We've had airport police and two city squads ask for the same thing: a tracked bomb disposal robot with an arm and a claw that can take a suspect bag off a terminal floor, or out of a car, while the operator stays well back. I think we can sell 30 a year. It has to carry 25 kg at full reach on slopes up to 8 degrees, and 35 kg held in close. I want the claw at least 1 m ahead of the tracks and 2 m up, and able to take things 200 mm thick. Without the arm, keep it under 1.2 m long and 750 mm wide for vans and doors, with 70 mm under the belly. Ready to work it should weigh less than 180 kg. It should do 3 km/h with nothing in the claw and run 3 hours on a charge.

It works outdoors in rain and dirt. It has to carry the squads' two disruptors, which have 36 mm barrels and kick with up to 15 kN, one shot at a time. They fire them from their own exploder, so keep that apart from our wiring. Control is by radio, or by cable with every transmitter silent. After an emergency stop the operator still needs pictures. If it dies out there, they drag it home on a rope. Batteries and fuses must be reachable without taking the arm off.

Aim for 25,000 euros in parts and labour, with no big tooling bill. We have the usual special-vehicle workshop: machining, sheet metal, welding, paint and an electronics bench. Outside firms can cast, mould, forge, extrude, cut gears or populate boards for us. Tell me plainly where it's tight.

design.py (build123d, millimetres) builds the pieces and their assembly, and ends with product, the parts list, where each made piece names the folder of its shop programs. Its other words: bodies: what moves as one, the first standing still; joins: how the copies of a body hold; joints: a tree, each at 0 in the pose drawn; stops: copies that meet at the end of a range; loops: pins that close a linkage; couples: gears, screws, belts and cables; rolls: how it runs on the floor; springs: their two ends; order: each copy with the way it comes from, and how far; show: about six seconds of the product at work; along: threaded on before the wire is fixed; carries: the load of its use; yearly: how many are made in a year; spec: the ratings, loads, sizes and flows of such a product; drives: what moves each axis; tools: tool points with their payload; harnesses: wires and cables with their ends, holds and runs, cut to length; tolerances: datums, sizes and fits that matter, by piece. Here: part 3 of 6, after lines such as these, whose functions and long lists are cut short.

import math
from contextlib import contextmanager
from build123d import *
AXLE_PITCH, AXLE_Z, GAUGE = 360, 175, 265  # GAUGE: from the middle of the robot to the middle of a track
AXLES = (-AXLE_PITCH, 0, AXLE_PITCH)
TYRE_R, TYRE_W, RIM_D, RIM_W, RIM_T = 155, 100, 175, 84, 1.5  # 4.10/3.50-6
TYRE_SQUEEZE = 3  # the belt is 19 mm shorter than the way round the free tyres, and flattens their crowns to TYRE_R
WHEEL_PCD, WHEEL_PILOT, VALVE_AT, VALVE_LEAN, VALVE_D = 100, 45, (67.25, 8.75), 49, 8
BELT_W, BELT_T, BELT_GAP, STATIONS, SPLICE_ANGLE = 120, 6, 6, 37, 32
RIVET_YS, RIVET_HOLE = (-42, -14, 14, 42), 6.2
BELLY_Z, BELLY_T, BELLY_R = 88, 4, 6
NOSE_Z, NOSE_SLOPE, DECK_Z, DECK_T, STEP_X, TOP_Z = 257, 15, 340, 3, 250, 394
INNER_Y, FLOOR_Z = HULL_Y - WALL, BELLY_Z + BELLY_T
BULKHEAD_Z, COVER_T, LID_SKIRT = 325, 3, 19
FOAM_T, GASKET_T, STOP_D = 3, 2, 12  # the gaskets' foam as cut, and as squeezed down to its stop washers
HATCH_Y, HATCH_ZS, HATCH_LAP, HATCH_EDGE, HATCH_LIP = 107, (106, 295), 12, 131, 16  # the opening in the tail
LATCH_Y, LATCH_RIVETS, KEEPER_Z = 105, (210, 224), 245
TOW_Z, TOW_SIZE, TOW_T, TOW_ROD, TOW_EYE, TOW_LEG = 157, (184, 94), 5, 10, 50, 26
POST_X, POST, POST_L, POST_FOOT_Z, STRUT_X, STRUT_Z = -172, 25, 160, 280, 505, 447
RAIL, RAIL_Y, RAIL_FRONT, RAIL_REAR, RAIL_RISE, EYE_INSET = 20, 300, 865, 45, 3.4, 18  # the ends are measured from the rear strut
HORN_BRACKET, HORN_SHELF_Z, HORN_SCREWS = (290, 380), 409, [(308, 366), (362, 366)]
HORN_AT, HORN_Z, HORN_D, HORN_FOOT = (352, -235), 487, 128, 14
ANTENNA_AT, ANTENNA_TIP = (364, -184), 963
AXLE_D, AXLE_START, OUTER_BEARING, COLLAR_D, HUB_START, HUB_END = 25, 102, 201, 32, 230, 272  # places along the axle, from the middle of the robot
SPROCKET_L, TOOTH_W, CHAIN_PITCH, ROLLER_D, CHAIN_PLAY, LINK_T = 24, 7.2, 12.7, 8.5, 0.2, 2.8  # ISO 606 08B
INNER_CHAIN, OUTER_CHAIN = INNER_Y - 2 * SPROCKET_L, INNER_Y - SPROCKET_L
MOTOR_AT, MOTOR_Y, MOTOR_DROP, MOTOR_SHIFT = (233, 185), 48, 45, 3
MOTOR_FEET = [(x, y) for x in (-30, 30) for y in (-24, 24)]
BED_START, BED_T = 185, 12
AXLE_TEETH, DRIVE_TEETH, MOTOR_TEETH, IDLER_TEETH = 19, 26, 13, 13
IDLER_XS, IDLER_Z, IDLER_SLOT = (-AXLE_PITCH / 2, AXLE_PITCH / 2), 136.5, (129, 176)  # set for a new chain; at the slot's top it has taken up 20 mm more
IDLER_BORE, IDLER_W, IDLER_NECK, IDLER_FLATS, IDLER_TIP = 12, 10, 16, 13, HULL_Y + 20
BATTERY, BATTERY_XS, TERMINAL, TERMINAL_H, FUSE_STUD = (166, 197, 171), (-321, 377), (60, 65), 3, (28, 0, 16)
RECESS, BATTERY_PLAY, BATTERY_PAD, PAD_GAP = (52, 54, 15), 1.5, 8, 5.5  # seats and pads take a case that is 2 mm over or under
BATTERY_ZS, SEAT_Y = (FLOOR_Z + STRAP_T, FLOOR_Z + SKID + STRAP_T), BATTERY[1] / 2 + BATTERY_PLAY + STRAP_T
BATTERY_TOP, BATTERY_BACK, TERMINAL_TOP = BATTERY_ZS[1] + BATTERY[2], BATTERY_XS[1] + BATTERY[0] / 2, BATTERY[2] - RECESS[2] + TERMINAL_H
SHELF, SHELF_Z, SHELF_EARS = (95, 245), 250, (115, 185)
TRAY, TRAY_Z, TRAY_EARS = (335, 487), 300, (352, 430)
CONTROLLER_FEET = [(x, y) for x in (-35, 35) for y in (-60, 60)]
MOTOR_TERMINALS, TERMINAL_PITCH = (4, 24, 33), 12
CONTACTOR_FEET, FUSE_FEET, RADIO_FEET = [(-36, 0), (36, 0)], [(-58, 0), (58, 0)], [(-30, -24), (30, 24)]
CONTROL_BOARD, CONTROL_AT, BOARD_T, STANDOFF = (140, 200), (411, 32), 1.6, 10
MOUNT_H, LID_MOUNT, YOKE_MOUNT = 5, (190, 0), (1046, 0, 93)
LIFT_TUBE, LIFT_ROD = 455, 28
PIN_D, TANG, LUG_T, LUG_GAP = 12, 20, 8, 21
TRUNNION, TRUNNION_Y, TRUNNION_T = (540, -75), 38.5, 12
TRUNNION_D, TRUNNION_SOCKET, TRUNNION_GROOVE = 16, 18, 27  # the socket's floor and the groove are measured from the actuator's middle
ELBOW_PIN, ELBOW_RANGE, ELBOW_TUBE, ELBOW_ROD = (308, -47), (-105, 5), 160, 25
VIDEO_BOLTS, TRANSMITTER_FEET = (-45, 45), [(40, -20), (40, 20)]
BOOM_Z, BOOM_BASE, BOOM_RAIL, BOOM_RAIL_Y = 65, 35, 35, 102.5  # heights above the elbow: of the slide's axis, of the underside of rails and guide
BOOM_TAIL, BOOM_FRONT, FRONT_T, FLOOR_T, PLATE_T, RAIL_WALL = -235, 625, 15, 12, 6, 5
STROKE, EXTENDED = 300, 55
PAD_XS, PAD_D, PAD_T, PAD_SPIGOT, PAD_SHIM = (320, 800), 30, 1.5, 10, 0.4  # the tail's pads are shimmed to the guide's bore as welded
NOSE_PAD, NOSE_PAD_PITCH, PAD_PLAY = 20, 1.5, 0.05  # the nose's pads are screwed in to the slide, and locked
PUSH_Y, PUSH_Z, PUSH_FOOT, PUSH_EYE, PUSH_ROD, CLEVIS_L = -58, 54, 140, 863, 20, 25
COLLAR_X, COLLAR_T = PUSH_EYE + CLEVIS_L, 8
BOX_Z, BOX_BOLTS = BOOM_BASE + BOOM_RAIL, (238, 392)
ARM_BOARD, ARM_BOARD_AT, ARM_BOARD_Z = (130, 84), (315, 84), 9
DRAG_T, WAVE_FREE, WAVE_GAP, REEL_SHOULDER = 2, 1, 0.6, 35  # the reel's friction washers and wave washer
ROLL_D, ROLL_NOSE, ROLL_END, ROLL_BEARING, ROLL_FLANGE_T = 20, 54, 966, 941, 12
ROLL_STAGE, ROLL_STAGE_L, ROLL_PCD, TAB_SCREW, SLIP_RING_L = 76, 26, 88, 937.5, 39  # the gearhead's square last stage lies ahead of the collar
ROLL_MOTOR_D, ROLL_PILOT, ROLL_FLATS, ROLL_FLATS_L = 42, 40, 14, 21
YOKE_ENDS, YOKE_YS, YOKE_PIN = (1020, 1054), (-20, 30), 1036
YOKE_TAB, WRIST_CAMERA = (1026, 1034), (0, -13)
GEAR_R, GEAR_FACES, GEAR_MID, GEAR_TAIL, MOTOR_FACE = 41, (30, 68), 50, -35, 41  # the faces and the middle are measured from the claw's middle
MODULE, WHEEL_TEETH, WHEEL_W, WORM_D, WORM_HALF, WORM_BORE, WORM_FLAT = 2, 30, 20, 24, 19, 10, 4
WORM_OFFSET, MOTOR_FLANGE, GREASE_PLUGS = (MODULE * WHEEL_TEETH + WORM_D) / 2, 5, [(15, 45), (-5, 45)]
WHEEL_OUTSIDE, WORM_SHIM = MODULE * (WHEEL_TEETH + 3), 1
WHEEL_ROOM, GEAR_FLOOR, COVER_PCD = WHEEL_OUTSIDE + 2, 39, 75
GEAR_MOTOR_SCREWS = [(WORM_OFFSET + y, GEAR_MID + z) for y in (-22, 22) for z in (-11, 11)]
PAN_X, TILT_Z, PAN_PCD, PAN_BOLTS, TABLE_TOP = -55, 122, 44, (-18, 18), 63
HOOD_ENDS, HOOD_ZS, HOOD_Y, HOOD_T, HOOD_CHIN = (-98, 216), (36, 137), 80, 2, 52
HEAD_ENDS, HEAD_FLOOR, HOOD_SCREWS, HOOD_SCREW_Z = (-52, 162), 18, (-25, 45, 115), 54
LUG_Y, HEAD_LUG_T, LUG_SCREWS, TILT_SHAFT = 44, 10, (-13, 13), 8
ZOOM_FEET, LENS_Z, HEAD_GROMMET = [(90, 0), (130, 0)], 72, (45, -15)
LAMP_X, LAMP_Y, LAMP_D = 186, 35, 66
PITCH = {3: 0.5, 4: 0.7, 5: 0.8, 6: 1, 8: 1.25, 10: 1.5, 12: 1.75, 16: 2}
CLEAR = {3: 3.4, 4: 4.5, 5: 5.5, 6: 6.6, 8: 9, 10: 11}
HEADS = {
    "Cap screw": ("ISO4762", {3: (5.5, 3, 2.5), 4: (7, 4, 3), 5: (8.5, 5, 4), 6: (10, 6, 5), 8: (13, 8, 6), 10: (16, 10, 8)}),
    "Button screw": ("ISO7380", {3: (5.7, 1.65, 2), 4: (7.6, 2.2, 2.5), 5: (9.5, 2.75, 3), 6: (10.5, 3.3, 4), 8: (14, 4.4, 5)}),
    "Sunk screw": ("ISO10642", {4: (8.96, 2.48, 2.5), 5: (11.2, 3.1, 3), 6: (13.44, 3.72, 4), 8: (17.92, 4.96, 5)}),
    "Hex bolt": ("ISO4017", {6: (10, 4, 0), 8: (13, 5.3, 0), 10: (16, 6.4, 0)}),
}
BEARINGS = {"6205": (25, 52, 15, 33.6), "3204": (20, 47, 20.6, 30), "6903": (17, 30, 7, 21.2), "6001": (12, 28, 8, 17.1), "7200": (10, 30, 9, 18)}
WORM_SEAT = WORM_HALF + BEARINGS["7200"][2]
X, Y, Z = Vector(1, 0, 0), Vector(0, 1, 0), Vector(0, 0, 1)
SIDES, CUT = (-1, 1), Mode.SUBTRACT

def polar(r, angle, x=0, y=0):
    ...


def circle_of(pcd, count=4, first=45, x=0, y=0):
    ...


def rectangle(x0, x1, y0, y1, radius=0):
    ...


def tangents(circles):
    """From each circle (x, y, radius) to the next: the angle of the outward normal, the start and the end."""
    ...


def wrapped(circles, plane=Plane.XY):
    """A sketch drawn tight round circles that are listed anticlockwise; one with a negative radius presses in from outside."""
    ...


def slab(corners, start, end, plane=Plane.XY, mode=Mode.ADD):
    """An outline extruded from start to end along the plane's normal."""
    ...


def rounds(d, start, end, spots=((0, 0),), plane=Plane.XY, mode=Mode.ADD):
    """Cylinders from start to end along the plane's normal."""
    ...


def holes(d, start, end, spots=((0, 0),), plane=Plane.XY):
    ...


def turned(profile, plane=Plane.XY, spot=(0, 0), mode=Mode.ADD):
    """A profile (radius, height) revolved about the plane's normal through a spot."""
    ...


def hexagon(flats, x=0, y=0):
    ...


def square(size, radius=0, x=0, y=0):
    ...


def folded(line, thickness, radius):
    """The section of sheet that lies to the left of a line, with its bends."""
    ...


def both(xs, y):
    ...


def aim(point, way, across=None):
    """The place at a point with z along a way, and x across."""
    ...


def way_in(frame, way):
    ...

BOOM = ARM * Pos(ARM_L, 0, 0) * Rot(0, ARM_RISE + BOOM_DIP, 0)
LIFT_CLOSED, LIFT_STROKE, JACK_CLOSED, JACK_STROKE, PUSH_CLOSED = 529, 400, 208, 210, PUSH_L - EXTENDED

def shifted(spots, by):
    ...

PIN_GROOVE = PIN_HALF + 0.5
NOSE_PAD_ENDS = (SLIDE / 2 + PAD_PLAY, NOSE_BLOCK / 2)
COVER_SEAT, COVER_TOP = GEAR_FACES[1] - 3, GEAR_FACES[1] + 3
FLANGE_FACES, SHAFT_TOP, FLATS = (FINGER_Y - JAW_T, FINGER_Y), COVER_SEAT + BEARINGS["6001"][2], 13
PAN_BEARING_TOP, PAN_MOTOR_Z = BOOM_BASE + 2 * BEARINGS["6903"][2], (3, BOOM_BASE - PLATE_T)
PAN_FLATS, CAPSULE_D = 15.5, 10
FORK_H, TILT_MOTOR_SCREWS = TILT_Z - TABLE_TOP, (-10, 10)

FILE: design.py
def make_clinch_nut(size, shank, body, height):
    with BuildPart() as nut:
        turned([(size / 2, -0.9), (shank / 2, -0.9), (shank / 2, 0), (body / 2, 0), (body / 2, height), (size / 2, height)])
    return nut.part


def make_shoulder_screw(d, length, size, thread):
    """ISO 7379; z = 0 is where the shoulder seats."""
    with BuildPart() as screw:
        turned([(0, -thread), (size / 2, -thread), (size / 2, 0), (d / 2 - 0.025, 0), (d / 2 - 0.025, length), (0.78 * d, length), (0.78 * d, length + 0.65 * d), (0, length + 0.65 * d)])
        slab(hexagon(d / 2), length + 0.25 * d, length + d, mode=CUT)
    return screw.part


def make_key(length):
    with BuildPart() as key:
        extrude(wrapped([(0, k * (length / 2 - 4), 4) for k in SIDES], Plane.YZ.offset(AXLE_D / 2 - 4)), 7, dir=X)
    return key.part


def make_gland(size, flats, height, bore):
    """Body, seal and cap as one, before the cap is tightened"""
    with BuildPart() as gland:
        turned([(0, -8), (size / 2, -8), (size / 2, 5.5), (0.56 * flats, 5.5), (0.56 * flats, height - 5), (0.4 * flats, height), (0, height)])
        slab(hexagon(flats), 0, 3.5)
        holes(bore, -8, height)
    return gland.part


def make_grommet(wall):
    """The pierced membrane that closes round the cable is left out"""
    with BuildPart() as grommet:
        turned([(4.5, -2), (6, -2), (6.8, 0), (6, 0), (6, wall), (7.5, wall), (7.5, wall + 2), (4.5, wall + 2)])
    return grommet.part


def make_tie_mount():
    with BuildPart() as mount:
        slab(square(19, 2), 0, 1.5)
        slab(square(9), 0, MOUNT_H)
        slab(rectangle(-2.5, 2.5, -5, 5), 1.5, MOUNT_H - 1.5, mode=CUT)
    return mount.part


def make_edge_trim():
    """Lines the upper edge of the tail's opening"""
    with BuildPart() as trim:
        slab([(0, 0), (-BELLY_T, 0), (-BELLY_T, 8), (-BELLY_T - 1.5, 8), (-BELLY_T - 1.5, -1.5, 1), (0, -1.5)], 5 - HATCH_Y, HATCH_Y - 5, Plane.XZ)
    return trim.part


def make_tube_plug(size, wall):
    with BuildPart() as plug:
        slab(square(size, 1), 0, 3)
        slab(square(size - 2 * wall), -10, 0)
        slab(square(size - 2 * wall - 4), -10, 0, mode=CUT)
    return plug.part


def make_eye_bolt():
    with BuildPart() as bolt:
        turned([(0, -28), (2.5, -28), (2.5, 0), (5.5, 0), (4, 4), (0, 4)])
        with Locations(Pos(0, 0, 11) * Rot(90, 0, 0)):
            Torus(7.5, 2)
    return bolt.part


# Bought units of the chassis

VALVE = Pos(VALVE_AT[0], 0, VALVE_AT[1]) * Rot(0, -VALVE_LEAN, 0)


def make_rim():
    """Two pressed halves, back to back."""
    lip, edge, t = RIM_D / 2, RIM_W / 2, RIM_T
    half = [(WHEEL_PILOT / 2, t), (61, t, 3), (73.5, 16, 6), (74.5, edge - 6, 5), (lip - 4, edge - 3, 3), (lip - 1, edge), (lip, edge - t), (lip - 3, edge - 3 - t), (76, edge - 7), (75, 15), (62, 0.2)]
    with BuildPart() as rim:
        turned(half + [(r, -z, *round_) for r, z, *round_ in half[::-1]])
        holes(CLEAR[10], -t, t, circle_of(WHEEL_PCD))
        holes(VALVE_D, -3, 2, plane=Plane(VALVE))
    return rim.part


def make_tyre_valve():
    """The inner tube's stem with its cap; the tube is left out"""
    with BuildPart() as valve:
        turned([(0, -2), (VALVE_D / 2 + 0.1, -2), (VALVE_D / 2 + 0.1, 1), (5.5, 1), (3.8, 14), (4.7, 14), (4.7, 25, 1.5), (0, 25)])
    return valve.part


def make_tyre():
    """Ribbed, with beads 2% under the rim's seat; its grooves and shoulders clear the track's rivets. Drawn at its free size.
    At 2 bar it holds 0.9 kN in each run of the belt, so that a wet track passes over 1 kN; more air, to 3.4 bar, takes up stretch and wear."""
    edge, side, crown = RIM_W / 2, TYRE_W / 2, TYRE_R + TYRE_SQUEEZE
    half = [(crown, 7), (TYRE_R - 7, 9), (TYRE_R - 7, 19), (crown, 21), (crown, 31, 3), (136, side, 22), (100, side, 25), (RIM_D / 2 + 0.5, edge - RIM_T - 0.3), (RIM_D / 2 - 3, edge - 3 - RIM_T), (74.5, edge - 7), (74.2, edge - 14),
            (90, edge - 12), (102, side - 7, 15), (132, side - 7, 15), (TYRE_R - 13, 24)]
    with BuildPart() as tyre:
        turned(half + [(r, -z, *round_) for r, z, *round_ in half[::-1]])
    return tyre.part


def make_belt_splice():
    """A hinged plate fastener, clinched over both ends of the belt."""
    with BuildPart() as splice:
        for inner in (TYRE_R - 1, TYRE_R + BELT_T):
            with BuildSketch(Plane.XZ):
                with Locations((0, -TYRE_R)):
                    Circle(inner + (1 if inner < TYRE_R else 2))
                    Circle(inner, mode=CUT)
                Rectangle(38, 40, mode=Mode.INTERSECT)
            extrude(amount=BELT_W / 2, both=True)
        slab(rectangle(-BELT_GAP / 2, BELT_GAP / 2, -0.5, BELT_T + 1), -BELT_W / 2, BELT_W / 2, Plane.XZ)
        for k in range(6):
            rounds(7, 20 * k + 1 - BELT_W / 2, 20 * k + 19 - BELT_W / 2, [(0, BELT_T + 4)], Plane.XZ)
        rounds(7, BELT_T + 1, BELT_T + 3, [(x, y) for x in (-12, 12) for y in RIVET_YS])
    return splice.part


def pitch_radius(teeth):
    return CHAIN_PITCH / 2 / math.sin(math.pi / teeth)


def toothed(teeth):
    r, step = pitch_radius(teeth), 360 / teeth
    slab([polar(radius, step * (k + share)) for k in range(teeth) for radius, share in ((r - 1, 0.3), (r + 4, 0.44), (r + 4, 0.56), (r - 1, 0.7))], 0, TOOTH_W)
    holes(ROLLER_D + 0.1, 0, TOOTH_W, circle_of(2 * r, teeth, 0))


def make_sprocket(teeth, bore):
    key = 8 if bore == AXLE_D else 6
    with BuildPart() as sprocket:
        toothed(teeth)
        rounds(bore + 15, 0, SPROCKET_L - 1)
        rounds(bore + 8, 0, SPROCKET_L)
        holes(bore, 0, SPROCKET_L)
        slab(rectangle(0, bore / 2 + 0.4 * key, -key / 2, key / 2), 0, SPROCKET_L, mode=CUT)
    return sprocket.part

IDLER_FACES = ((TOOTH_W - IDLER_W) / 2, (TOOTH_W + IDLER_W) / 2)


def make_idler_sprocket():
    with BuildPart() as sprocket:
        toothed(IDLER_TEETH)
        rounds(36, IDLER_FACES[0] + 0.5, IDLER_FACES[1] - 0.5)
        holes(18.6, *IDLER_FACES)
        holes(26.2, 0.9, TOOTH_W - 0.9)
    return sprocket.part


def make_idler_race():
    with BuildPart() as race:
        rounds(18.5, *IDLER_FACES)
        rounds(26, 1, TOOTH_W - 1)
        holes(IDLER_BORE, *IDLER_FACES)
    return race.part


def chain_round(wheels):
    """The link plates are drawn as bands, with the rollers of the free runs"""
    rollers = [polar(CHAIN_PITCH * k, normal + 90, *start) for normal, start, end in tangents(wheels) for k in range(3, int(math.dist(start, end) / CHAIN_PITCH) - 2)]
    with BuildPart() as chain:
        for z in (-CHAIN_PLAY - LINK_T, TOOTH_W + CHAIN_PLAY):
            for edge, mode in ((5.5, Mode.ADD), (-5.5, CUT)):
                extrude(wrapped([(x, y, r + edge) for x, y, r in wheels], Plane.XY.offset(z)), LINK_T, dir=Z, mode=mode)
        rounds(ROLLER_D, -CHAIN_PLAY, TOOTH_W + CHAIN_PLAY, rollers)
    return chain.part


def make_axle_chain():
    r = pitch_radius(AXLE_TEETH)
    return chain_round([(-AXLE_PITCH / 2, 0, r), (0, IDLER_Z - AXLE_Z, -pitch_radius(IDLER_TEETH)), (AXLE_PITCH / 2, 0, r)])


def make_motor_chain():
    return chain_round([(0, 0, pitch_radius(MOTOR_TEETH)), (math.dist(MOTOR_AT, (AXLE_PITCH, AXLE_Z)), 0, pitch_radius(DRIVE_TEETH))])


MOTOR_H, MOTOR_LEAD, BRAKE_LEAD, DRIVE_END = MOTOR_AT[1] - FLOOR_Z - BED_T, -120, -212, INNER_CHAIN + TOOTH_W - MOTOR_Y


def make_drive_gearmotor():
    """Worm gearbox with a hollow output along y, motor and brake"""
    with BuildPart() as unit:
        slab([(-45, -MOTOR_H), (45, -MOTOR_H), (45, 45, 30), (-45, 45, 30)], -37, 37, Plane.XZ)
        rounds(60, -40, 40, plane=Plane.XZ)
        turned([(0, -45), (35, -45), (35, -52), (44, -52), (44, -195), (39, -197), (39, -228), (35, -232), (0, -232)], Plane.YZ, (0, -MOTOR_DROP))
        rounds(18, -MOTOR_DROP, 3, [(MOTOR_LEAD, 0)])
        rounds(12, -MOTOR_DROP, -2, [(BRAKE_LEAD, 0)])
        holes(20.1, -40, 40, plane=Plane.XZ)
        holes(56, -12.1, 12.1, plane=Plane.XZ)
        holes(8, -MOTOR_H, 16 - MOTOR_H, MOTOR_FEET)
    return unit.part


def make_drive_shaft():
    start = DRIVE_END - SPROCKET_L
    with BuildPart() as shaft:
        turned([(0, -39), (10, -39), (10, -12), (27, -12), (27, 12), (10, 12), (10, start - 1), (13, start - 1), (13, start), (10, start), (10, DRIVE_END), (0, DRIVE_END)])
        slab(rectangle(0, 12.3, -3, 3), start + 2, DRIVE_END - 2)
        holes(8, DRIVE_END - 16, DRIVE_END)
    return shaft.part


def make_battery():
    """Its posts stand in recessed corners, 12 mm under the lid"""
    with BuildPart() as battery:
        Box(*BATTERY, align=(Align.CENTER, Align.CENTER, Align.MIN))
        fillet(battery.edges(), 3)
        for side in SIDES:
            slab(rectangle(BATTERY[0] / 2 - RECESS[0], BATTERY[0], side * (BATTERY[1] / 2 - RECESS[1]), side * BATTERY[1]), BATTERY[2] - RECESS[2], BATTERY[2], mode=CUT)
        rounds(16, TERMINAL_TOP - TERMINAL_H, TERMINAL_TOP, both([TERMINAL[0]], TERMINAL[1]))
        holes(6, TERMINAL_TOP - 12, TERMINAL_TOP, [TERMINAL])  # the minus post's bolt goes with its lugs
    return battery.part


def make_terminal_fuse():
    """A cube fuse on a bar that is screwed to the battery's post"""
    x, y, top = FUSE_STUD
    with BuildPart() as fuse:
        slab(rectangle(-9, x + 10, -9, 9, 3), 0, 3)
        slab(square(21, 2, x), 3, top - 2)
        rounds(14, top - 2, top, [(x, y)])
        holes(CLEAR[6], 0, 3)
    return fuse.part


def make_traction_controller():
    """The motors' terminal block stands on top, behind the splash chute's end"""
    with BuildPart() as unit:
        slab(rectangle(-45, 45, -66, 66, 3), 0, 4)
        slab(rectangle(-45, 45, -53, 53, 2), 4, 26)
        for y in range(-48, 49, 12):
            slab(rectangle(26, 45, y - 1.5, y + 1.5), 26, 38)
        x, y, z = MOTOR_TERMINALS
        slab(rectangle(x, x + 16, -y - 14, y + 14, 1), 26, z + 7)
        holes(7, z + 4, z + 7, [spot for k in SIDES for spot in both([x + 8], y + k * TERMINAL_PITCH / 2)])
        holes(CLEAR[4], 0, 4, CONTROLLER_FEET)
    return unit.part


CONTACTOR_STUDS, FUSE_STUDS = [(-12, 0), (12, 0)], [(-38, 18), (38, 18)]


def make_contactor():
    with BuildPart() as unit:
        slab(rectangle(-43, 43, -14, 14, 6), 0, 4)
        rounds(52, 0, 48)
        rounds(14, 48, 52, CONTACTOR_STUDS)
        holes(CLEAR[4], 0, 4, CONTACTOR_FEET)
    return unit.part


def make_fuse_block():
    with BuildPart() as unit:
        slab(rectangle(-65, 65, -14, 14, 5), 0, 4)
        slab(rectangle(-50, 50, -29, 29, 3), 0, 20)
        rounds(13, 20, 23, FUSE_STUDS)
        slab(rectangle(-38, 38, 12, 24), 20, 22)
        for x, y, length, width in ((32, -21, 15, 4.5), (32, -8, 10, 3), (32, 3, 10, 3), (4, 5, 10, 3)):
            slab(rectangle(x - length, x + length, y - width, y + width, 2), 20, 32)
        holes(CLEAR[4], 0, 4, FUSE_FEET)
    return unit.part


def make_radio_modem():
    with BuildPart() as unit:
        slab(rectangle(-36, 36, -29, 29, 3), 0, 4)
        slab(rectangle(-36, 36, -19, 19, 3), 4, 24)
        holes(CLEAR[4], 0, 4, RADIO_FEET)
    return unit.part


def make_isolator():
    """Put through the panel from behind, which is -z."""
    with BuildPart() as unit:
        slab(square(44, 5), -34, 0)
        rounds(22, 0, 16)
        rounds(16, 16, 24)
        slab(rectangle(-10, 10, -3, 3, 2), 24, 42)
        rounds(14, -37, -34, [(-12, 0), (12, 0)])
    return unit.part


def make_panel_socket():
    with BuildPart() as socket:
        turned([(0, -20), (11, -20), (11, 0), (17, 0), (17, 3), (13, 3), (13, 10), (15, 10), (15, 26), (13, 28), (0, 28)])
    return socket.part


def make_tether_socket():
    with BuildPart() as socket:
        add(make_panel_socket())
        slab(square(35, 3), 0, 3)
        rounds(5, 3, 4.5, circle_of(38))
    return socket.part


def make_breather():
    with BuildPart() as breather:
        turned([(0, -5), (3, -5), (3, 0), (6, 0), (6, 5, 2), (0, 5)])
    return breather.part


def make_grease_plug():
    with BuildPart() as plug:
        turned([(0, -3.5), (2.5, -3.5), (2.5, 0), (4, 0), (4, 3, 0.8), (0, 3)])
        slab(hexagon(2.5), 0.5, 3, mode=CUT)
    return plug.part


def make_stop_button():
    with BuildPart() as button:
        turned([(0, -34), (9, -34), (9, -16), (11, -16), (11, 0), (15, 0), (15, 10), (9, 10), (9, 16), (20, 16), (20, 24, 5), (0, 28)])
    return button.part


def make_microphone():
    with BuildPart() as microphone:
        turned([(0, -14), (6, -14), (6, 0), (10, 0), (10, 8, 3), (0, 9)])
    return microphone.part


def make_draw_latch():
    """On the wall at z = 0, y up; its loop lies over the keeper. Base, lever and loop are drawn shut, as one"""
    top = KEEPER_Z + 8
    with BuildPart() as latch:
        slab(rectangle(-11, 11, 205, 236, 2), 0, 2)
        for side in SIDES:
            slab([(207, 0), (236, 0), (236, 12, 4), (214, 12, 4)], side * 7, side * 9, Plane.YZ)
            slab(rectangle(side * 9, side * 12, 222, top + 3), 6, 9)
        slab(rectangle(-9, 9, 229, 235), 9, 12)
        slab(rectangle(-12, 12, top, top + 3), 6, 9)
        holes(4.2, 0, 2, [(0, z) for z in LATCH_RIVETS])
    return latch.part


def make_horn():
    """Re-entrant horn loudspeaker on its U bracket; it stands on z = 0 and calls toward -x."""
    r, height = HORN_D / 2, HORN_Z - HORN_SHELF_Z
    with BuildPart() as horn:
        turned([(0, -42), (13, -40, 8), (17, 8), (28, 8), (38, -25, 60), (r - 5, -55), (r, -55), (r, -51), (42, -22, 60), (33, 12), (35, 14), (35, 62, 12), (0, 66)], Plane.YZ, (0, height))
        slab(folded([(-38, height + 8), (-38, 0), (38, 0), (38, height + 8)], 3, 3), -10, 10, Plane.YZ)
        holes(CLEAR[5], 0, 3, both([0], HORN_FOOT))
    return horn.part


def make_whip_antenna():
    tip = ANTENNA_TIP - HORN_SHELF_Z
    with BuildPart() as antenna:
        turned([(0, -12), (6, -12), (6, 0), (10, 0), (10, 192), (8, 194), (8, 200), (11, 204), (16, 235, 60), (12, 285), (6, 292), (6, 320), (3, 326), (2.5, tip), (0, tip)])
    return antenna.part


def make_stub_antenna():
    with BuildPart() as antenna:
        turned([(0, -10), (6, -10), (6, 0), (9, 0), (9, 12), (6, 16), (5, 60, 3), (0, 60)])
    return antenna.part


def make_nose_camera():
    with BuildPart() as camera:
        slab(square(43.8, 4.5), 2, 18, Plane.YZ)
        rounds(18, -1, 2, plane=Plane.YZ)
        holes(12, -1, 1, plane=Plane.YZ)
        rounds(5, 0.5, 2, circle_of(31, 8, 0), Plane.YZ)
    return camera.part


# Bought units of the arm

def rod_room(rod, nut_from, stroke, mouth):
    """The bore of an actuator, in which the rod's nut travels from stop to stop."""
    holes(rod + 6.1, nut_from, nut_from + stroke + 20, plane=Plane.YZ)
    holes(rod + 0.1, nut_from, mouth, plane=Plane.YZ)


def eye(plane, toward):
    """A tang round a pin at the origin."""
    extrude(wrapped([(0, 0, 14), (toward, -math.copysign(10, toward), 0), (toward, math.copysign(10, toward), 0)], plane), TANG / 2, both=True)
    holes(PIN_D, -TANG / 2, TANG / 2, plane=plane)


def make_rod(d, length, plane):
    """From its eye at the origin back to its nut."""
    with BuildPart() as rod:
        eye(plane, -40)
        rounds(d, -length, -40, plane=Plane.YZ)
        rounds(d + 6, -length, 20 - length, plane=Plane.YZ)
    return rod.part


LIFT_NUT, JACK_NUT, PUSH_NUT = 24, -130, 80


def make_shoulder_actuator():
    with BuildPart() as unit:
        eye(Plane.XZ, 22)
        extrude(wrapped([(0, 0, 24), (0, 56, 32)], Plane.YZ.offset(22)), 40, dir=X)
        turned([(0, 62), (22, 62), (22, LIFT_TUBE - 22), (23.5, LIFT_TUBE - 22), (23.5, LIFT_TUBE - 10), (16, LIFT_TUBE - 10), (16, LIFT_TUBE), (0, LIFT_TUBE)], Plane.YZ)
        turned([(0, 62), (30, 62), (30, 180, 6), (0, 180)], Plane.YZ, (0, 56))
        rod_room(LIFT_ROD, LIFT_NUT, LIFT_STROKE, LIFT_TUBE)
    return unit.part


def make_actuator_collar():
    with BuildPart() as collar:
        turned([(16, LIFT_TUBE - 10), (22, LIFT_TUBE - 10), (22, LIFT_TUBE - 2), (20, LIFT_TUBE), (16, LIFT_TUBE)], Plane.YZ)
        slab(rectangle(-29, -20, -5, 5, 1), LIFT_TUBE - 10, LIFT_TUBE - 2, Plane.YZ)
    return collar.part


def make_elbow_actuator():
    half = TRUNNION_Y - 0.5
    with BuildPart() as unit:
        turned([(0, -215), (22, -215), (22, ELBOW_TUBE - 18), (25, ELBOW_TUBE - 18), (25, ELBOW_TUBE - 3), (20, ELBOW_TUBE), (0, ELBOW_TUBE)], Plane.YZ)
        slab(rectangle(-half, half, -27, 27, 10), -14, 14, Plane.YZ)
        extrude(wrapped([(0, 0, 32), (0, 54, 32)], Plane.YZ.offset(-250)), 35, dir=X)
        turned([(0, -215), (30, -215), (30, -160), (31, -160), (31, -150), (30, -150), (30, -122, 8), (0, -122)], Plane.YZ, (0, 54))
        slab(rectangle(-105, -22, -21, 21, 4), 15, 56)  # end switches and potentiometer
        rounds(8, 0, 125, [polar(25, 40)], Plane.YZ)  # switch rod and its band
        extrude(wrapped([(0, 0, 23.5), (*polar(25, 40), 5.5)], Plane.YZ.offset(108)), 12, dir=X)
        rod_room(ELBOW_ROD, JACK_NUT, JACK_STROKE, ELBOW_TUBE)
        for side in SIDES:
            holes(TRUNNION_D, side * half, side * TRUNNION_SOCKET, plane=Plane.XZ)
        holes(5, -27, 0, both([0], TRUNNION_GROOVE))
    return unit.part


def make_telescope_actuator():
    with BuildPart() as unit:
        eye(Plane.XY, 22)
        extrude(wrapped([(0, -54, 23), (0, 0, 20)], Plane.YZ.offset(22)), 52, dir=X)
        rounds(34, 74, 470, plane=Plane.YZ)
        turned([(0, 74), (19, 74), (19, 215, 5), (0, 215)], Plane.YZ, (0, -54))
        rod_room(PUSH_ROD, PUSH_NUT, STROKE, 470)
    return unit.part


def make_video_transmitter():
    with BuildPart() as unit:
        slab(rectangle(18, 60, -50, 50, 3), 0, 60)
        holes(4, 0, 8, TRANSMITTER_FEET)
    return unit.part


def make_claw_camera():
    with BuildPart() as camera:
        turned([(0, -FRONT_T), (6, -FRONT_T), (6, 0), (13, 0), (13, 48), (15, 50), (15, 66), (11, 66), (11, 62), (0, 62)])
    return camera.part


def make_wrist_camera():
    """Under the yoke: it rolls with the claw, and looks between the lower fingers at the bite"""
    with BuildPart() as camera:
        turned([(0, -8), (6, -8), (6, 0), (9, 0), (9, 28), (7, 28), (7, 26.5), (0, 26.5)])
    return camera.part


SOCKET_NECK, SOCKET_BACK, PLUG_L, PLUG_SEAT, COVER_MOUTH, COVER_NECK = 12, 10, 23, 13, 14, 12
CORD_END = COLLAR_X - SOCKET_NECK - PLUG_SEAT
CORD_L, CORD_D, CORD_TAIL, CORD_SAG = CORD_END - BOOM_FRONT - FRONT_T, 5, 24, 38
COIL_L = CORD_L - CORD_TAIL - PLUG_L + PLUG_SEAT - 1


def make_cord_socket():
    """Ends the lead of the roll motor or the slip ring, and comes out of the collar with it"""
    with BuildPart() as socket:
        turned([(0, -COLLAR_T - SOCKET_NECK), (6, -COLLAR_T - SOCKET_NECK), (6, 0), (8.5, 0), (8.5, 3), (5.5, 3), (5.5, SOCKET_BACK), (0, SOCKET_BACK)])
    return socket.part


def make_cord_plug():
    with BuildPart() as plug:
        turned([(0, 0), (6, 0), (6, -7), (7.5, -7), (7.5, 4), (6.5, 4), (6.5, PLUG_SEAT), (4, PLUG_L), (CORD_D / 2, PLUG_L), (CORD_D / 2, PLUG_SEAT), (0, PLUG_SEAT)])
    return plug.part


def make_cover_socket(size):
    with BuildPart() as socket:
        rounds(size, -COVER_NECK, 0)
        slab(hexagon(size + 6), 0, 3.5)
        rounds(size + 1, 0, COVER_MOUTH)
    return socket.part


def make_coiled_cord():
    """Close-wound, drawn as ribs coarser than its turns, with a straight tail in each gland"""
    r, last = CORD_D / 2, CORD_TAIL + COIL_L
    ribs = [point for x in range(CORD_TAIL + 2, last - 2, 8) for point in ((6, x), (9, x + 2), (9, x + 6))]
    with BuildPart() as cord:
        turned([(0, 0), (r, 0), (r, CORD_TAIL), *ribs, (6, last - 2), (r, last), (r, CORD_L), (0, CORD_L)], Plane.YZ)
    return cord.part


def make_hanging_cord():
    """The lowest cord sags; its turns are drawn as rings"""
    dip, neck = 2 * math.degrees(math.atan(2 * CORD_SAG / COIL_L)), 20
    radius = COIL_L / 2 / math.sin(math.radians(dip)) - neck
    centre = Vector(CORD_TAIL + COIL_L / 2, 0, radius - CORD_SAG)
    with BuildPart() as cord:
        with BuildLine(Plane.XZ) as way:
            last = Line((0, 0), (CORD_TAIL, 0))
            for spot in (polar(radius, -90 - dip, centre.X, centre.Z), polar(radius, dip - 90, centre.X, centre.Z), (CORD_TAIL + COIL_L, 0)):
                last = TangentArc(last @ 1, spot, tangent=last % 1)
            Line(last @ 1, (CORD_L, 0))
        with BuildSketch(Plane.YZ):
            Circle(CORD_D / 2)
        sweep(path=way.line)
        with Locations(*[Pos(centre) * Rot(0, dip * k / 10.5, 0) * Pos(0, 0, -radius) * Rot(0, 90, 0) for k in range(-10, 11)]):
            Cylinder(9, 6)
    return cord.part


ROLL_MOTOR_L, ROLL_LEAD, ROLL_SOCKET = 270, (-ROLL_STAGE / 2, 14, -10), 29


def make_roll_gearmotor():
    """A stepped gearhead: three stages of 42 mm give 12 N m to a last one of 72 mm in a square case. They hang free in the slide with motor, brake and encoder"""
    r, pilot = ROLL_MOTOR_D / 2, ROLL_PILOT / 2 - 0.03
    with BuildPart() as unit:
        turned([(0, -ROLL_MOTOR_L), (17, -ROLL_MOTOR_L), (17, -240), (20, -240), (20, -96), (r, -96), (r, 0), (pilot, 0), (pilot, 3), (0, 3)])
        slab(square(ROLL_STAGE, 7), -ROLL_STAGE_L, 0)
        holes(CLEAR[6], -ROLL_STAGE_L, 0, circle_of(ROLL_PCD))
        holes(ROLL_SOCKET + 0.1, -12, 3)
        holes(ROLL_SOCKET + 6, -22.1, -11.9)
    return unit.part


def make_roll_motor_shaft():
    with BuildPart() as shaft:
        rounds(ROLL_SOCKET + 5, -22, -12)
        rounds(ROLL_SOCKET, -12, 3)
        flatted_bore(ROLL_D + 0.1, ROLL_FLATS + 0.1, -18, 3)
    return shaft.part


JAW_MOTOR_END = 135


def make_jaw_gearmotor():
    """Along z, from the middle of the worm. Its spigot bears on the near bearing's outer ring through shims, chosen for 0.02 to 0.07 of end play."""
    face, spigot, bore = MOTOR_FACE + MOTOR_FLANGE, BEARINGS["7200"][1] / 2 - 0.02, WORM_BORE / 2 + 0.05
    tip = WORM_SEAT + WORM_SHIM
    with BuildPart() as unit:
        slab(rectangle(-27, 27, -17, 17, 4), MOTOR_FACE, face)
        turned([(11.5, tip), (spigot, tip), (spigot, MOTOR_FACE), (16, MOTOR_FACE), (16, face), (19, face), (19, 68), (18, 68), (18, 70), (19, 70), (19, JAW_MOTOR_END, 4), (0, JAW_MOTOR_END),
                (0, 60.1), (13, 60.1), (13, 49.9), (bore, 49.9), (bore, tip + 1), (11.5, tip + 1)])
        holes(2 * bore, MOTOR_FACE, face)
        holes(CLEAR[4], MOTOR_FACE, face, shifted(GEAR_MOTOR_SCREWS, (-WORM_OFFSET, -GEAR_MID)))
    return unit.part


def make_jaw_motor_shaft():
    r = WORM_BORE / 2
    with BuildPart() as shaft:
        turned([(0, -WORM_SEAT), (r, -WORM_SEAT), (r, 50), (12.5, 50), (12.5, 60), (0, 60)])
        slab(rectangle(WORM_FLAT, r + 1, -r, r), -WORM_SEAT, WORM_HALF, mode=CUT)
    return shaft.part


def make_worm():
    """One start, with a lead angle of 4.8 degrees; the thread is drawn as rings inside its pitch cylinder"""
    lead, root, crest = MODULE * math.pi, WORM_D / 2 - 1.25 * MODULE, WORM_D / 2 - 0.1
    crests = [(r, lead * (k + share - 2.5)) for k in range(5) for r, share in ((root, 0.1), (crest, 0.25), (crest, 0.75), (root, 0.9))]
    with BuildPart() as worm:
        turned([(0, -WORM_HALF), (8, -WORM_HALF), (8, 2 - WORM_HALF), *crests, (8, WORM_HALF - 2), (8, WORM_HALF), (0, WORM_HALF)])
        with BuildSketch(Plane.XY.offset(-WORM_HALF)):
            Circle(WORM_BORE / 2)
            with Locations((WORM_FLAT + 2, 0)):
                Rectangle(4, WORM_BORE, mode=CUT)
        extrude(amount=2 * WORM_HALF, mode=CUT)
    return worm.part


def flatted_bore(d, flats, start, end, square_drive=False):
    with BuildSketch(Plane.XY.offset(start)) as sketch:
        Circle(d / 2)
        Rectangle(flats if square_drive else d, flats, mode=Mode.INTERSECT)
    extrude(sketch.sketch, end - start, mode=CUT)


def make_worm_wheel():
    """The teeth have their full outside diameter at the rim's edges; the throat is hollowed to the worm's pitch cylinder"""
    tip, root, step = WHEEL_OUTSIDE / 2, MODULE * (WHEEL_TEETH / 2 - 1.25), 360 / WHEEL_TEETH
    with BuildPart() as wheel:
        slab([polar(r, step * (k + share)) for k in range(WHEEL_TEETH) for r, share in ((root, 0.1), (tip, 0.4), (tip, 0.6), (root, 0.9))], GEAR_MID - WHEEL_W / 2, GEAR_MID + WHEEL_W / 2)
        with Locations((0, 0, GEAR_MID)):
            Torus(WORM_OFFSET, WORM_D / 2, mode=CUT)
        rounds(21, GEAR_FLOOR, COVER_SEAT - 0.3)
        rounds(28, GEAR_MID, COVER_SEAT - 1)
        flatted_bore(17.02, FLATS + 0.1, GEAR_FLOOR, COVER_SEAT, square_drive=True)
    return wheel.part


DUCT_ANGLES, DUCT_OUTLET, SLIP_END = (60, 133), (33, 939), ROLL_END + 1 + SLIP_RING_L
ROTOR_R, ROTOR_SOCKETS = 18, {"Pitch": 112, "Grip": 66, "Camera": -90}


def make_roll_slip_ring():
    """Its tab is screwed to the roll housing, and two flat ducts take its leads under the jaw motors"""
    nose, (top, outlet) = ROLL_NOSE / 2, DUCT_OUTLET
    with BuildPart() as stator:
        rounds(58, ROLL_END + 1, SLIP_END)
        slab(rectangle(-nose - 1.5, -nose, TAB_SCREW - 3, ROLL_END + 2), -4, 4, Plane.YZ)
        for angle in DUCT_ANGLES:
            duct = [(nose + 0.1, outlet - 4), (top, outlet - 4), (top, outlet + 4), (nose + 2.4, outlet + 4), (nose + 2.4, ROLL_END + 3), (nose + 0.1, ROLL_END + 3)]
            slab(duct, -5, 5, Plane.XZ.rotated((0, 0, angle)))
        holes(CLEAR[3], 0, ROLL_NOSE, [(0, TAB_SCREW)], Plane.XZ)
        holes(26.1, ROLL_END, SLIP_END)
        holes(33, ROLL_END + 4.9, SLIP_END - 3.9)
    return stator.part


def make_roll_slip_rotor():
    """Its collar carries the sockets of the jaw motors and the wrist camera, which share the rings of 12 V, ground and the encoders' pair"""
    start, end = ROLL_END + 1, YOKE_ENDS[0] - 1
    with BuildPart() as rotor:
        turned([(9.93, start), (13, start), (13, start + 4), (16, start + 4), (16, SLIP_END - 4), (13, SLIP_END - 4), (13, SLIP_END + 0.5), (ROTOR_R, SLIP_END + 0.5), (ROTOR_R, end), (9.93, end)])
    return rotor.part


def make_pan_gearmotor():
    low, high = PAN_MOTOR_Z
    with BuildPart() as unit:
        slab(square(54, 8), low, high)
        rounds(25, 27, 92, [(-14, (low + high) / 2)], Plane.XZ)
        holes(22.1, low, high)
        holes(34, 11.9, 20.1)
        holes(CLEAR[4], low, high, circle_of(PAN_PCD))
        holes(8, low, low + 5, circle_of(PAN_PCD))
        holes(3, low, low + 7, both([0], 19))
    return unit.part


def make_pan_motor_sleeve():
    low, high = PAN_MOTOR_Z
    with BuildPart() as sleeve:
        rounds(22, low + 2, high - 0.5)
        rounds(33, 12, 20)
        flatted_bore(17.02, PAN_FLATS + 0.1, low, high)
    return sleeve.part


def make_pan_slip_ring():
    low = PAN_MOTOR_Z[0]
    with BuildPart() as stator:
        extrude(wrapped([(0, -19, 5), (0, 19, 5)], Plane.XY.offset(low - 2)), 2, dir=Z)
        rounds(14, low - 6, low)
        rounds(CAPSULE_D - 0.6, low, 36)
        holes(5.1, 16, 36)
        holes(7.4, 19.9, 30.1)
        holes(CLEAR[3], low - 2, low, both([0], 19))
    return stator.part


def make_pan_slip_rotor():
    with BuildPart() as rotor:
        turned([(0, 17), (2.5, 17), (2.5, 20), (3.4, 20), (3.4, 30), (2.5, 30), (2.5, 37), (CAPSULE_D / 2 + 0.025, 37), (CAPSULE_D / 2 + 0.025, 52), (0, 52)])
    return rotor.part


def make_tilt_gearmotor():
    with BuildPart() as unit:
        turned([(0, -58), (14, -58), (14, -30), (16, -30), (16, 0), (TILT_SHAFT / 2 + 0.05, 0), (TILT_SHAFT / 2 + 0.05, -9.9), (10, -9.9), (10, -16.1), (0, -16.1)])
        holes(3, -6, 0, [(x, 0) for x in TILT_MOTOR_SCREWS])
    return unit.part


def make_tilt_motor_shaft():
    r = TILT_SHAFT / 2 - 0.01
    with BuildPart() as shaft:
        turned([(0, -16), (9.5, -16), (9.5, -10), (r, -10), (r, 16), (0, 16)])
        slab(rectangle(-4, 4, 3, 5), 5, 16, mode=CUT)
    return shaft.part


def make_zoom_camera():
    floor = HEAD_FLOOR + HOOD_T
    with BuildPart() as camera:
        slab(rectangle(-27, 27, floor, LENS_Z + 30, 3), 75, 145, Plane.YZ)
        rounds(48, 145, 158, [(0, LENS_Z)], Plane.YZ)
        holes(4, floor, floor + 9, ZOOM_FEET)
    return camera.part


LAMP_Z = LAMP_D / 2 + 1


def make_lamp(lens, boxed=False):
    """On a hollow M12 stud."""
    r = LAMP_D / 2
    with BuildPart() as lamp:
        turned([(0, -22), (r, -22, 12), (r, 20), (r - 2, 22), (lens / 2, 22), (lens / 2, 17), (lens / 2 - 2, 17), (5, 0), (0, 0)], Plane.YZ, (0, LAMP_Z))
        if boxed:
            slab(square(LAMP_D + 1, 7, y=LAMP_Z), -22, -1, Plane.YZ)
        rounds(18, 0, 4)
        rounds(12, -12, 0)
    return lamp.part


def make_disc(d, thickness):
    with BuildPart() as disc:
        rounds(d, 0, thickness)
    return disc.part


# The pieces

SHEET, ALLOY, STAINLESS = "aluminium 5052-H32", "aluminium 6061-T6", "stainless steel 304"
WHITE, BLACK, BRIGHT = "#f2f0f4 paint", "#17171d paint", "aluminium"
MADE = [
    (SHEET, WHITE, "Left hull side, Right hull side, Belly, Bulkhead, Nose lid, Vent cowl, Cowl plate, Latch keeper, Deck, Deck ledge, Rear cover, Camera foot, Horn bracket, Video box end, Head tray, Head hood"),
    (SHEET, WHITE, "Fuse panel, Service lid, Tail hatch, Battery clamp, Battery runner, Sump wall"),
    (ALLOY, WHITE, "Screw block, Floor bar, Sump front, Motor bed, Floor lug, Battery skid, Nose camera case, Video box"),
    (SHEET, BRIGHT, "Battery tray, Battery drawer, Battery strap, Power shelf, Electronics tray, Splash chute, Tilt fork"),
    (ALLOY, BRIGHT, "Axle housing, Wheel hub, Axle spacer, Tie post, Line reel, Pan housing, Tilt drive lug, Tilt idler lug"),
    (ALLOY, BLACK, "Rail foot, Rail post, Rail outrigger, Rail strut, Side rail, Shoulder cheek, Arm side, Arm gusset, Shoulder tube, Elbow tube, Arm cross tube, Lift lug, Trunnion lug"),
    (ALLOY, BLACK, "Left boom rail, Right boom rail, Boom cross tube, Guide tube, Boom floor, Boom fork, Elbow lug, Elbow spacer, Rail doubler, Guide strip, Rail strip, Boom front plate, Boom gusset, Boom spine, Push anchor, Push lug, Pan plate"),
    (ALLOY, BLACK, "Nose block, Guide cover, Tool clamp, Junction box, Junction lid, Reel block, Reel post, Wrist yoke, Pitch housing, Grip housing, Gear cover, Lamp bracket"),
    (ALLOY, BLACK, "Left lower finger, Right lower finger, Finger spacer, Jaw tip bar"),
    (ALLOY, "#1b1b20 anodised", "Slide tube, Slide collar, Roll housing"),
    ("structural steel S355", BLACK, "Upper finger, Jaw hub, Jaw cross bar, Tail weight"),
    ("steel C45", "zinc steel", "Axle, Front idler post, Rear idler post, Track guide"),
    ("alloy steel 42CrMo4", "zinc steel", "Roll spindle, Jaw shaft, Clevis pin, Trunnion pin"),
    (STAINLESS, "stainless steel", "Tow plate, Tow eye, Shoulder shaft, Elbow shaft, Shaft keeper, Axle holder, Slot cover, Jaw tooth"),
    ("stainless steel 303", "stainless steel", "Pan spindle"),
    ("phosphor bronze", "bronze", "Pivot bush, Trunnion bush"),
    ("acetal (POM)", "black plastic", "Slide pad, Nose pad"),
    ("rubber CR", "#242022 rubber", "Track belt, Track cleat, Jaw pad, Lid pad"),
    ("rubber EPDM", "black rubber", "Window gasket"),
    ("foam", "black rubber", "Lid gasket, Cover gasket, Deck gasket, Deck seal, Panel seal, Service gasket, Hatch gasket, Hood seal, Battery pad"),  # soft closed-cell EPDM
    ("acrylic", "#0b1c48 plastic", "Head window"),
    ("FR4", "green plastic", "Control board, Arm board"),
]
PIECES = {name: {"folder": name.lower().replace(" ", "_"), "material": material, "finish": finish} for material, finish, names in MADE for name in names.split(", ")}


def thread(size, start, end, male=False, pitch=None):
    return {"male": male, "d": size, "pitch": pitch or PITCH[size], "from": list(start), "to": list(end)}


def threads(size, start, end, spots=((0, 0),), **more):
    return [thread(size, (*spot, start), (*spot, end), **more) for spot in spots]


def stud(size, start, end):
    return threads(size, start, end, male=True, pitch=1.5)


def buy(name, what, finish="steel", grams=None, material="steel", **more):
    PIECES[name] = {"bought": what, "finish": finish, **({"material": material, "grams": grams} if grams else {}), **more}


def buy_unit(what, finish, fixed, moving, fixed_threads=(), moving_threads=()):
    buy(fixed[0], what, finish, fixed[1], "aluminium", threads=list(fixed_threads))
    buy(moving[0], what, "stainless steel", moving[1], threads=list(moving_threads))


PIECES["Nose pad"]["threads"] = threads(NOSE_PAD, *NOSE_PAD_ENDS, male=True, pitch=NOSE_PAD_PITCH)
PIECES["Nose block"]["threads"] = [thread(NOSE_PAD, *[(PAD_XS[1], *polar(r, angle)) for r in NOSE_PAD_ENDS], pitch=NOSE_PAD_PITCH) for angle in range(0, 360, 90)]
PIECES["Wrist yoke"]["threads"] = [thread(12, *[(x, WRIST_CAMERA[1], YOKE_YS[1] - WRIST_CAMERA[0]) for x in YOKE_TAB], pitch=1.5)]
buy("Rim", "pressed steel split rim 6 inch, 4 holes on 100 mm", WHITE, 900)
buy("Tyre", "pneumatic ribbed tyre 4.10/3.50-6 with inner tube, 316 mm across at 2 bar", "#15151c rubber", 1050, "rubber")
buy("Tyre valve", "rubber valve stem of the inner tube, with cap", "black rubber", 5, "rubber")
buy("Belt splice", "hinged plate belt fastener, stainless, 120 mm", "stainless steel", 130, STAINLESS)
buy("Track rivet", "RIVET 6x8", "zinc steel")
buy("Latch rivet", "RIVET 4x6", "stainless steel")
buy("Tow rivet", f"RIVET 4x{TOW_T + BELLY_T}", "stainless steel")
buy("Axle seal", "shaft seal DIN 3760 A 35 x 52 x 7 NBR", "black rubber", 18, "rubber NBR")
buy("Sprocket key", "parallel key DIN 6885 A 8 x 7 x 40", grams=17)
buy("Hub key", "parallel key DIN 6885 A 8 x 7 x 32", grams=13)
buy("Axle circlip", "circlip DIN 471 25 x 1.2", "blackened steel", 2, "spring steel", flexible=True)
buy("Pan circlip", "circlip DIN 471 17 x 1", "blackened steel", 1, "spring steel", flexible=True)
buy("Roll circlip", "circlip DIN 472 47 x 1.75", "blackened steel", 7, "spring steel", flexible=True)
buy("Spindle circlip", "circlip DIN 471 20 x 1.2", "blackened steel", 1.5, "spring steel", flexible=True)
buy("Pin clip", "DIN6799 9", "stainless steel")
buy("Axle sprocket", "sprocket 08B, 19 teeth, bore 25 with keyway", grams=370)
buy("Drive sprocket", "sprocket 08B, 26 teeth, bore 25 with keyway", grams=580)
buy("Motor sprocket", "sprocket 08B, 13 teeth, bore 20 with keyway", grams=190)
for half, grams in (("Idler sprocket", 80), ("Idler race", 18)):
    buy(half, "idler sprocket 08B, 13 teeth, on a sealed ball bearing 6201", grams=grams)
buy("Axle chain", "roller chain 08B-1, 76 links", "blackened steel", 660)
buy("Motor chain", "roller chain 08B-1, 40 links", "blackened steel", 350)
buy_unit("DC motor with right-angle gearbox, 24 V 500 W, 25:1, 30 N m, spring-applied brake 4 N m, encoder, suppressed", "dark grey paint", ("Drive gearmotor", 5600), ("Drive shaft", 600),
         threads(8, -MOTOR_H, 16 - MOTOR_H, MOTOR_FEET), threads(8, DRIVE_END, DRIVE_END - 16))
buy("Battery", "sealed lead-acid AGM battery 12 V 50 Ah, recessed M6 terminals", "dark grey plastic", 13800, "ABS", threads=threads(6, TERMINAL_TOP, TERMINAL_TOP - 12, [TERMINAL]))
buy("Terminal fuse", "battery terminal fuse MRBF 58 V 100 A on its bar, with insulating cap", "#8a1c1c plastic", 55, "PA6")
buy("Terminal bolt", "ISO4017 M6x12", "stainless steel")
buy("Traction controller", "two-channel DC motor controller 24 V, 2 x 60 A, serial input", "#2a3a66 paint", 480, "aluminium")
buy("Contactor", "sealed DC contactor 24 V 100 A, coil 24 V 5 W with diode", "black plastic", 190, "PA6")
buy("Fuse block", "fuse block 32 V with a through bar of 150 A, a maxi fuse of 40 A and blade fuses of 10 A, 5 A and 3 A", "#8a1c1c plastic", 170, "PA6")
buy("Isolator", "battery isolator key switch 24 V 150 A, M22 neck", "#6b625c plastic", 130, "PA6", threads=stud(22, 0, 16))
buy("Tether socket", "sealed panel socket M22, 8 poles, with cap", "nickel", 70, "brass", threads=stud(22, 0, -20))
buy("Charge socket", "sealed panel socket M22, 2 poles, 24 V 16 A, with leads and cap", "nickel", 70, "brass", threads=stud(22, 0, -20))
buy("Stop button", "latching emergency stop button 22 mm, 24 V 5 A, IP67", "#c0281e plastic", 60, "PA6", threads=stud(22, 0, -16))
buy("Radio modem", "data radio modem 12 V 3 W with SMA socket for an outside antenna", "dark grey paint", 150, "aluminium")
buy("Video transmitter", "video transmitter 12 V 6 W with a differential video input, a sound input and SMA socket for an outside antenna", "dark grey paint", 260, "aluminium", threads=threads(4, 0, 8, TRANSMITTER_FEET))
buy("Microphone", "sealed panel microphone 12 V with preamplifier, M12", "#3a3d66 paint", 20, "aluminium", threads=stud(12, 0, -14))
buy("Horn", "horn loudspeaker 5 inch, 8 ohm 10 W, with U bracket", "#b8923a paint", 520, "aluminium")
buy("Whip antenna", "spring-base whip antenna, M12 stud with SMA socket", "#c9c4d2 paint", 320, "aluminium", threads=stud(12, 0, -12))
buy("Stub antenna", "stub antenna, M12 stud with SMA socket", "black plastic", 30, "brass", threads=stud(12, 0, -10))
buy("Nose camera", "sealed colour camera module 12 V 2 W with LED ring", "#1b1c3c plastic", 55, "PC")
buy("Claw camera", "sealed bullet camera 12 V 1 W, M12 stud", "#d8d0cc paint", 80, "aluminium", threads=stud(12, 0, -FRONT_T))
buy("Wrist camera", "sealed miniature bullet camera 12 V 0.6 W, 140 degree lens, M12 stud", BLACK, 25, "aluminium", threads=stud(12, 0, -8))
buy("Zoom camera", "zoom block camera 12 V 4 W", "black paint", 260, "aluminium", threads=threads(4, HEAD_FLOOR + HOOD_T, HEAD_FLOOR + HOOD_T + 9, ZOOM_FEET))
buy("Flood lamp", "sealed LED flood lamp 24 V 8 W", BLACK, 150, "aluminium", threads=stud(12, 0, -12))
buy("Flood lamp lens", "sealed LED flood lamp 24 V 8 W", "#a9a6c8 plastic", 10, "PC")
buy("Spot lamp", "sealed LED spot lamp 24 V 8 W", BLACK, 160, "aluminium", threads=stud(12, 0, -12))
buy("Spot lamp lens", "sealed LED spot lamp 24 V 8 W", "#8088d0 plastic", 6, "PC")
buy("Draw latch", "stainless over-centre draw latch, 50 mm", "stainless steel", 35, STAINLESS)
buy("Eye bolt", "stainless eye bolt M5 x 28", "stainless steel", 11, STAINLESS, threads=threads(5, 0, -28, male=True))
buy("Reflector", "self-adhesive red reflector, 24 mm", "#a8323c plastic", 2, "acrylic")
buy("Breather", "screw-in membrane vent M6", "stainless steel", 4, STAINLESS, threads=threads(6, 0, -5, male=True))
buy("Grease plug", "screw plug M5 with sealing ring", "stainless steel", 1.5, STAINLESS, threads=threads(5, 0, -3.5, male=True))
buy("Tie mount", "self-adhesive cable tie mount, 19 mm", "black plastic", 1, "PA6")
buy("Edge trim", "self-adhesive PVC angle trim, 1.5 mm thick, 204 mm long", "black plastic", 6, "PVC")
buy("Small gland", "cable gland M12 x 1.5", "black plastic", 5, "PA6", threads=stud(12, 0, -8))
buy("Arm socket", "sealed keyed circular panel socket M17, 8 poles, 14 A, M16 neck, with leads", "nickel", 30, "brass", threads=stud(16, 0, -COVER_NECK))
buy("Video socket", "sealed panel socket M12, 5 poles, with leads", "nickel", 16, "brass", threads=stud(12, 0, -COVER_NECK))

buy("Cord socket", "sealed hybrid panel socket M12, 8 poles, four of 6 A", "nickel", 14, "brass", threads=stud(12, 0, -COLLAR_T - SOCKET_NECK))
buy("Cord plug", "sealed hybrid plug M12, 8 poles, four of 6 A, moulded on its coiled cord", "black plastic", 12, "TPU", threads=threads(12, -7, 0, pitch=1.5))
buy("Hull grommet", "rubber membrane grommet for a 12 mm hole in 6 mm", "black rubber", 1, "rubber")
buy("Box grommet", "rubber membrane grommet for a 12 mm hole in 3 mm", "black rubber", 1, "rubber")
buy("Head grommet", "rubber membrane grommet for a 12 mm hole in 2 mm", "black rubber", 1, "rubber")
for cord, shortest, grams in (("Coiled cord", 160, 110), ("Hanging cord", 240, 140)):
    buy(cord, f"retractile PUR coiled cord, 2 x 0.5 + 3 screened pairs of 0.14 mm2, {shortest} to {3 * shortest} mm", "#26262c rubber", grams, "rubber", flexible=True)
for plug, size in (("Rail plug", RAIL), ("Post plug", POST), ("Boom plug", BOOM_RAIL)):
    buy(plug, f"ribbed plug for square tube, {size} mm", "black plastic", size / 8, "LDPE")
LIFT_ACTUATOR = "electric linear actuator 24 V 220 W, 3.5 kN, 400 mm stroke, 22 mm/s, self-locking screw, multi-turn potentiometer, end switches, suppressed"
buy_unit(LIFT_ACTUATOR, "#4b4450 paint", ("Shoulder actuator", 2700), ("Shoulder actuator rod", 800))
buy("Actuator collar", LIFT_ACTUATOR, "stainless steel", 55, STAINLESS)
buy_unit("electric linear actuator 24 V 280 W, 10 kN, 210 mm stroke, 10 mm/s, steel yoke with 16 H7 trunnion sockets, self-locking screw, load cell with 3.3 V amplifier, multi-turn potentiometer, end switches, suppressed", BRIGHT, ("Elbow actuator", 4000), ("Elbow actuator rod", 750),
         threads(5, -27, -TRUNNION_D / 2, both([0], TRUNNION_GROOVE)))
buy_unit("electric linear actuator 24 V 100 W, 1.5 kN, 300 mm stroke, 25 mm/s, self-locking screw, multi-turn potentiometer, end switches, suppressed", "#191a38 paint", ("Telescope actuator", 1250), ("Telescope actuator rod", 450))
buy_unit("DC motor with stepped planetary gearbox, 42 mm with a 72 mm output stage, 24 V 120 W, 750:1, 70 N m, spring-applied brake 24 V 5 W 0.4 N m, multi-turn absolute encoder, suppressed", BLACK,
         ("Roll gearmotor", 1800), ("Roll motor shaft", 130))
buy_unit("sealed DC motor with planetary gearbox, 38 mm, 24 V 60 W, 60:1, 6.7 N m, multi-turn absolute encoder, suppressed", "#34324e paint", ("Jaw gearmotor", 580), ("Jaw motor shaft", 70))
WORM_SET = f"worm reducer gear set, module {MODULE}, {WHEEL_TEETH}:1, self-locking, hardened and ground worm, aluminium bronze wheel"
buy("Worm", WORM_SET, grams=90)
buy("Worm wheel", WORM_SET, "bronze", 410, "bronze")
buy_unit("through-bore slip ring, bore 20 mm, 12 ways, 24 V 5 A, with three sealed sockets on the rotor", BRIGHT, ("Roll slip ring", 120), ("Roll slip rotor", 60))
buy_unit("DC motor with worm gearbox, 24 V 6 W, 3 N m, hollow shaft, slip clutch, multi-turn potentiometer, suppressed", BLACK, ("Pan gearmotor", 260), ("Pan motor sleeve", 50), threads(3, PAN_MOTOR_Z[0], PAN_MOTOR_Z[0] + 7, both([0], 19)))
buy_unit("capsule slip ring 10 mm, 12 ways, 24 V 2 A", "black plastic", ("Pan slip ring", 8), ("Pan slip rotor", 4))
buy_unit("DC motor with self-locking gearbox, 32 mm, 24 V 6 W, 4.5 N m, slip clutch, potentiometer, suppressed", BLACK, ("Tilt gearmotor", 190), ("Tilt motor shaft", 18), threads(3, 0, -6, [(x, 0) for x in TILT_MOTOR_SCREWS]))
buy("Reel screw", f"shoulder screw ISO 7379 10 x {REEL_SHOULDER}, M8, thread lock", "stainless steel", 35, threads=threads(8, 0, -13, male=True))
buy("Tilt screw", "shoulder screw ISO 7379 8 x 12, M6, thread lock", "stainless steel", 11, threads=threads(6, 0, -11, male=True))
buy("Clamp bolt", "ISO4762 M8x35 10.9", "zinc steel")  # zinc flake coated, tightened to 20 N m
buy("Yoke dowel", "ISO2338 6x50")
buy("Cheek dowel", "ISO2338 8x16")
buy("Drag washer", "NYLON M10", "white plastic")
buy("Wave washer", f"wave spring washer 11.7 x 15.4 x 0.2, {WAVE_FREE} free, 18 N at {WAVE_GAP}", "stainless steel", 0.15, "spring steel", flexible=True)  # drawn as the room that its waves fill
buy("Set screw", "ISO4026 M5x10")
PANEL_NUTS = {12: 17, 16: 22, 22: 28}
for size in PANEL_NUTS:
    buy(f"Panel nut M{size}", f"brass panel nut M{size} x 1.5", "nickel", size / 3, "brass", threads=threads(size, 0, 4, pitch=1.5))
for size in (5, 6, 8, 10, 12, 16):
    buy(f"Lock nut M{size}", f"ISO7040 M{size}", "blackened steel" if size >= 12 else "stainless steel")
for size in (6, 8, 10):
    buy(f"Washer M{size}", f"ISO7089 M{size}", "stainless steel")
buy("Hub washer", "heavy washer DIN 7349 M16, 17 x 40 x 6", "zinc steel", 48)
buy("Pivot shim", "shim rings DIN 988 20 x 28, packed to fit, 0.2 to 4.2 mm", "stainless steel", 5, STAINLESS)
buy("Worm shim", "shim rings DIN 988 22 x 30, packed to fit, 0.5 to 1.5 mm", "steel", 2.5)
buy("Pad shim", "laminated brass shim washer 10.5 x 30 x 1, peeled to fit", "brass", 2, "brass")
buy("Rail sleeve", "spacer sleeve 10 x 6.4 x 30", "stainless steel", 11, STAINLESS)
buy("Gasket stop", "spacer washer 6.4 x 12 x 2", "stainless steel", 1.3, STAINLESS)
buy("Small gasket stop", "spacer washer 4.3 x 8 x 2", "stainless steel", 0.6, STAINLESS)
buy("Wide washer", "washer ISO 7093 M5", "stainless steel", 1.5, STAINLESS)
buy("Clinch nut M4", "CLINCH M4")
buy("Clinch nut M6", "CLINCH M6")
buy("Tray standoff", f"STANDOFF M3x{STANDOFF}")
buy("Box standoff", f"STANDOFF M3x{ARM_BOARD_Z}")
BEARING_KINDS = {"3204": "sealed double-row angular contact ball bearing", "7200": "40 degree angular contact ball bearing"}
for number, (bore, outside, width, split) in BEARINGS.items():
    for ring, grams in zip(("inner", "outer"), (55, 105) if number == "3204" else (12, 24)):
        buy(f"Bearing {number} {ring} ring", *((f"{BEARING_KINDS[number]} {number}, {bore} x {outside} x {width}", "steel", grams) if number in BEARING_KINDS else (f"BEARING {number}",)))


# Where each copy lies, what it moves with, and how it gets there

PLACES, BODIES, JOINS, STEPS = {}, {"hull": []}, [], [[]]


def step(names, way, travel, **more):
    STEPS[-1].append({"put": names, **({"from": list(way), "travel": travel} if way is not None else {}), **more})


def place(name, body, places):
    first = len(PLACES.setdefault(name, []))
    PLACES[name] += places if isinstance(places, list) else [places]
    names = [f"{name}-{k + 1}" for k in range(first, len(PLACES[name]))]
    BODIES.setdefault(body, []).extend(names)
    return names


def put(name, body, places, way=None, travel=60, how=None, to=(), **more):
    """Copies that go in at one step, each joined to those named."""
    names = place(name, body, places)
    step(names, way, travel, **more)
    JOINS.extend([copy, other, how] for copy in names for other in to)
    return names


def put_unit(fixed, moving, way=None, travel=60, **more):
    names = place(*fixed) + place(*moving)
    step(names, way, travel, **more)
    return names


@contextmanager
def group(name, way=None, travel=100, **more):
    STEPS.append([])
    yield
    steps = STEPS.pop()
    STEPS[-1].append({"group": name, "steps": steps})
    step(["@" + name], way, travel, **more)


def fit(name, body, frame, points, out, travel=30, **more):
    """Small parts that stand on a face, with z along its normal."""
    return put(name, body, [frame * aim(point, out) for point in points], way_in(frame, out), travel, **more)


def screws(kind, size, length, body, frame, points, out, lead_in=6, path=None):
    """Short screws stretch too little to stay tight on a tracked vehicle, and get thread lock."""
    name = f"{kind} M{size}x{length}" + ", thread lock" * (length <= 3 * size)
    buy(name, f"{HEADS[kind][0]} M{size}x{length}", "stainless steel")
    if path:
        return put(name, body, [frame * aim(point, out) for point in points], path=path)
    return fit(name, body, frame, points, out, length + lead_in)


def bearing(number, outer_body, inner_body, where, way, seat=None, shaft=None, travel=40):
    outer, inner = put_unit((f"Bearing {number} outer ring", outer_body, where), (f"Bearing {number} inner ring", inner_body, where), way, travel)
    JOINS.extend([ring, other[0], "press"] for ring, other in ((outer, seat), (inner, shaft)) if other)
    return [inner]


def pinned(body, where, **path):
    put("Clevis pin", body, where, None if path else way_in(where, -Z), 44, **path)
    put("Pin clip", body, where * Pos(0, 0, PIN_GROOVE), way_in(where, -X), 22)


def at_z(spots, z):
    return [(x, y, z) for x, y in spots]


def at_y(spots, y):
    return [(x, y, z) for x, z in spots]


def at_x(spots, x):
    return [(x, y, z) for y, z in spots]


HANDS = {-1: "left", 1: "right"}
WHEELS = {(side, x): f"{HANDS[side]} {name} wheel" for side in SIDES for x, name in zip(AXLES, ("front", "middle", "rear"))}
IDLERS = {(side, x): f"{HANDS[side]} {name} idler" for side in SIDES for x, name in zip(IDLER_XS, ("front", "rear"))}
ACROSS = Location(Plane.YZ)
SHELF_TOP, TRAY_TOP, COVER_TOP_Z = SHELF_Z + COVER_T, TRAY_Z + COVER_T, TOP_Z + GASKET_T + COVER_T
BATTERIES = [Pos(x, 0, z) * Rot(0, 0, 180 * (x > 0)) for x, z in zip(BATTERY_XS, BATTERY_ZS)]
CONTROL = Pos(*CONTROL_AT, TRAY_Z + STANDOFF)
BOX = BOOM * Pos(0, 0, BOX_Z)
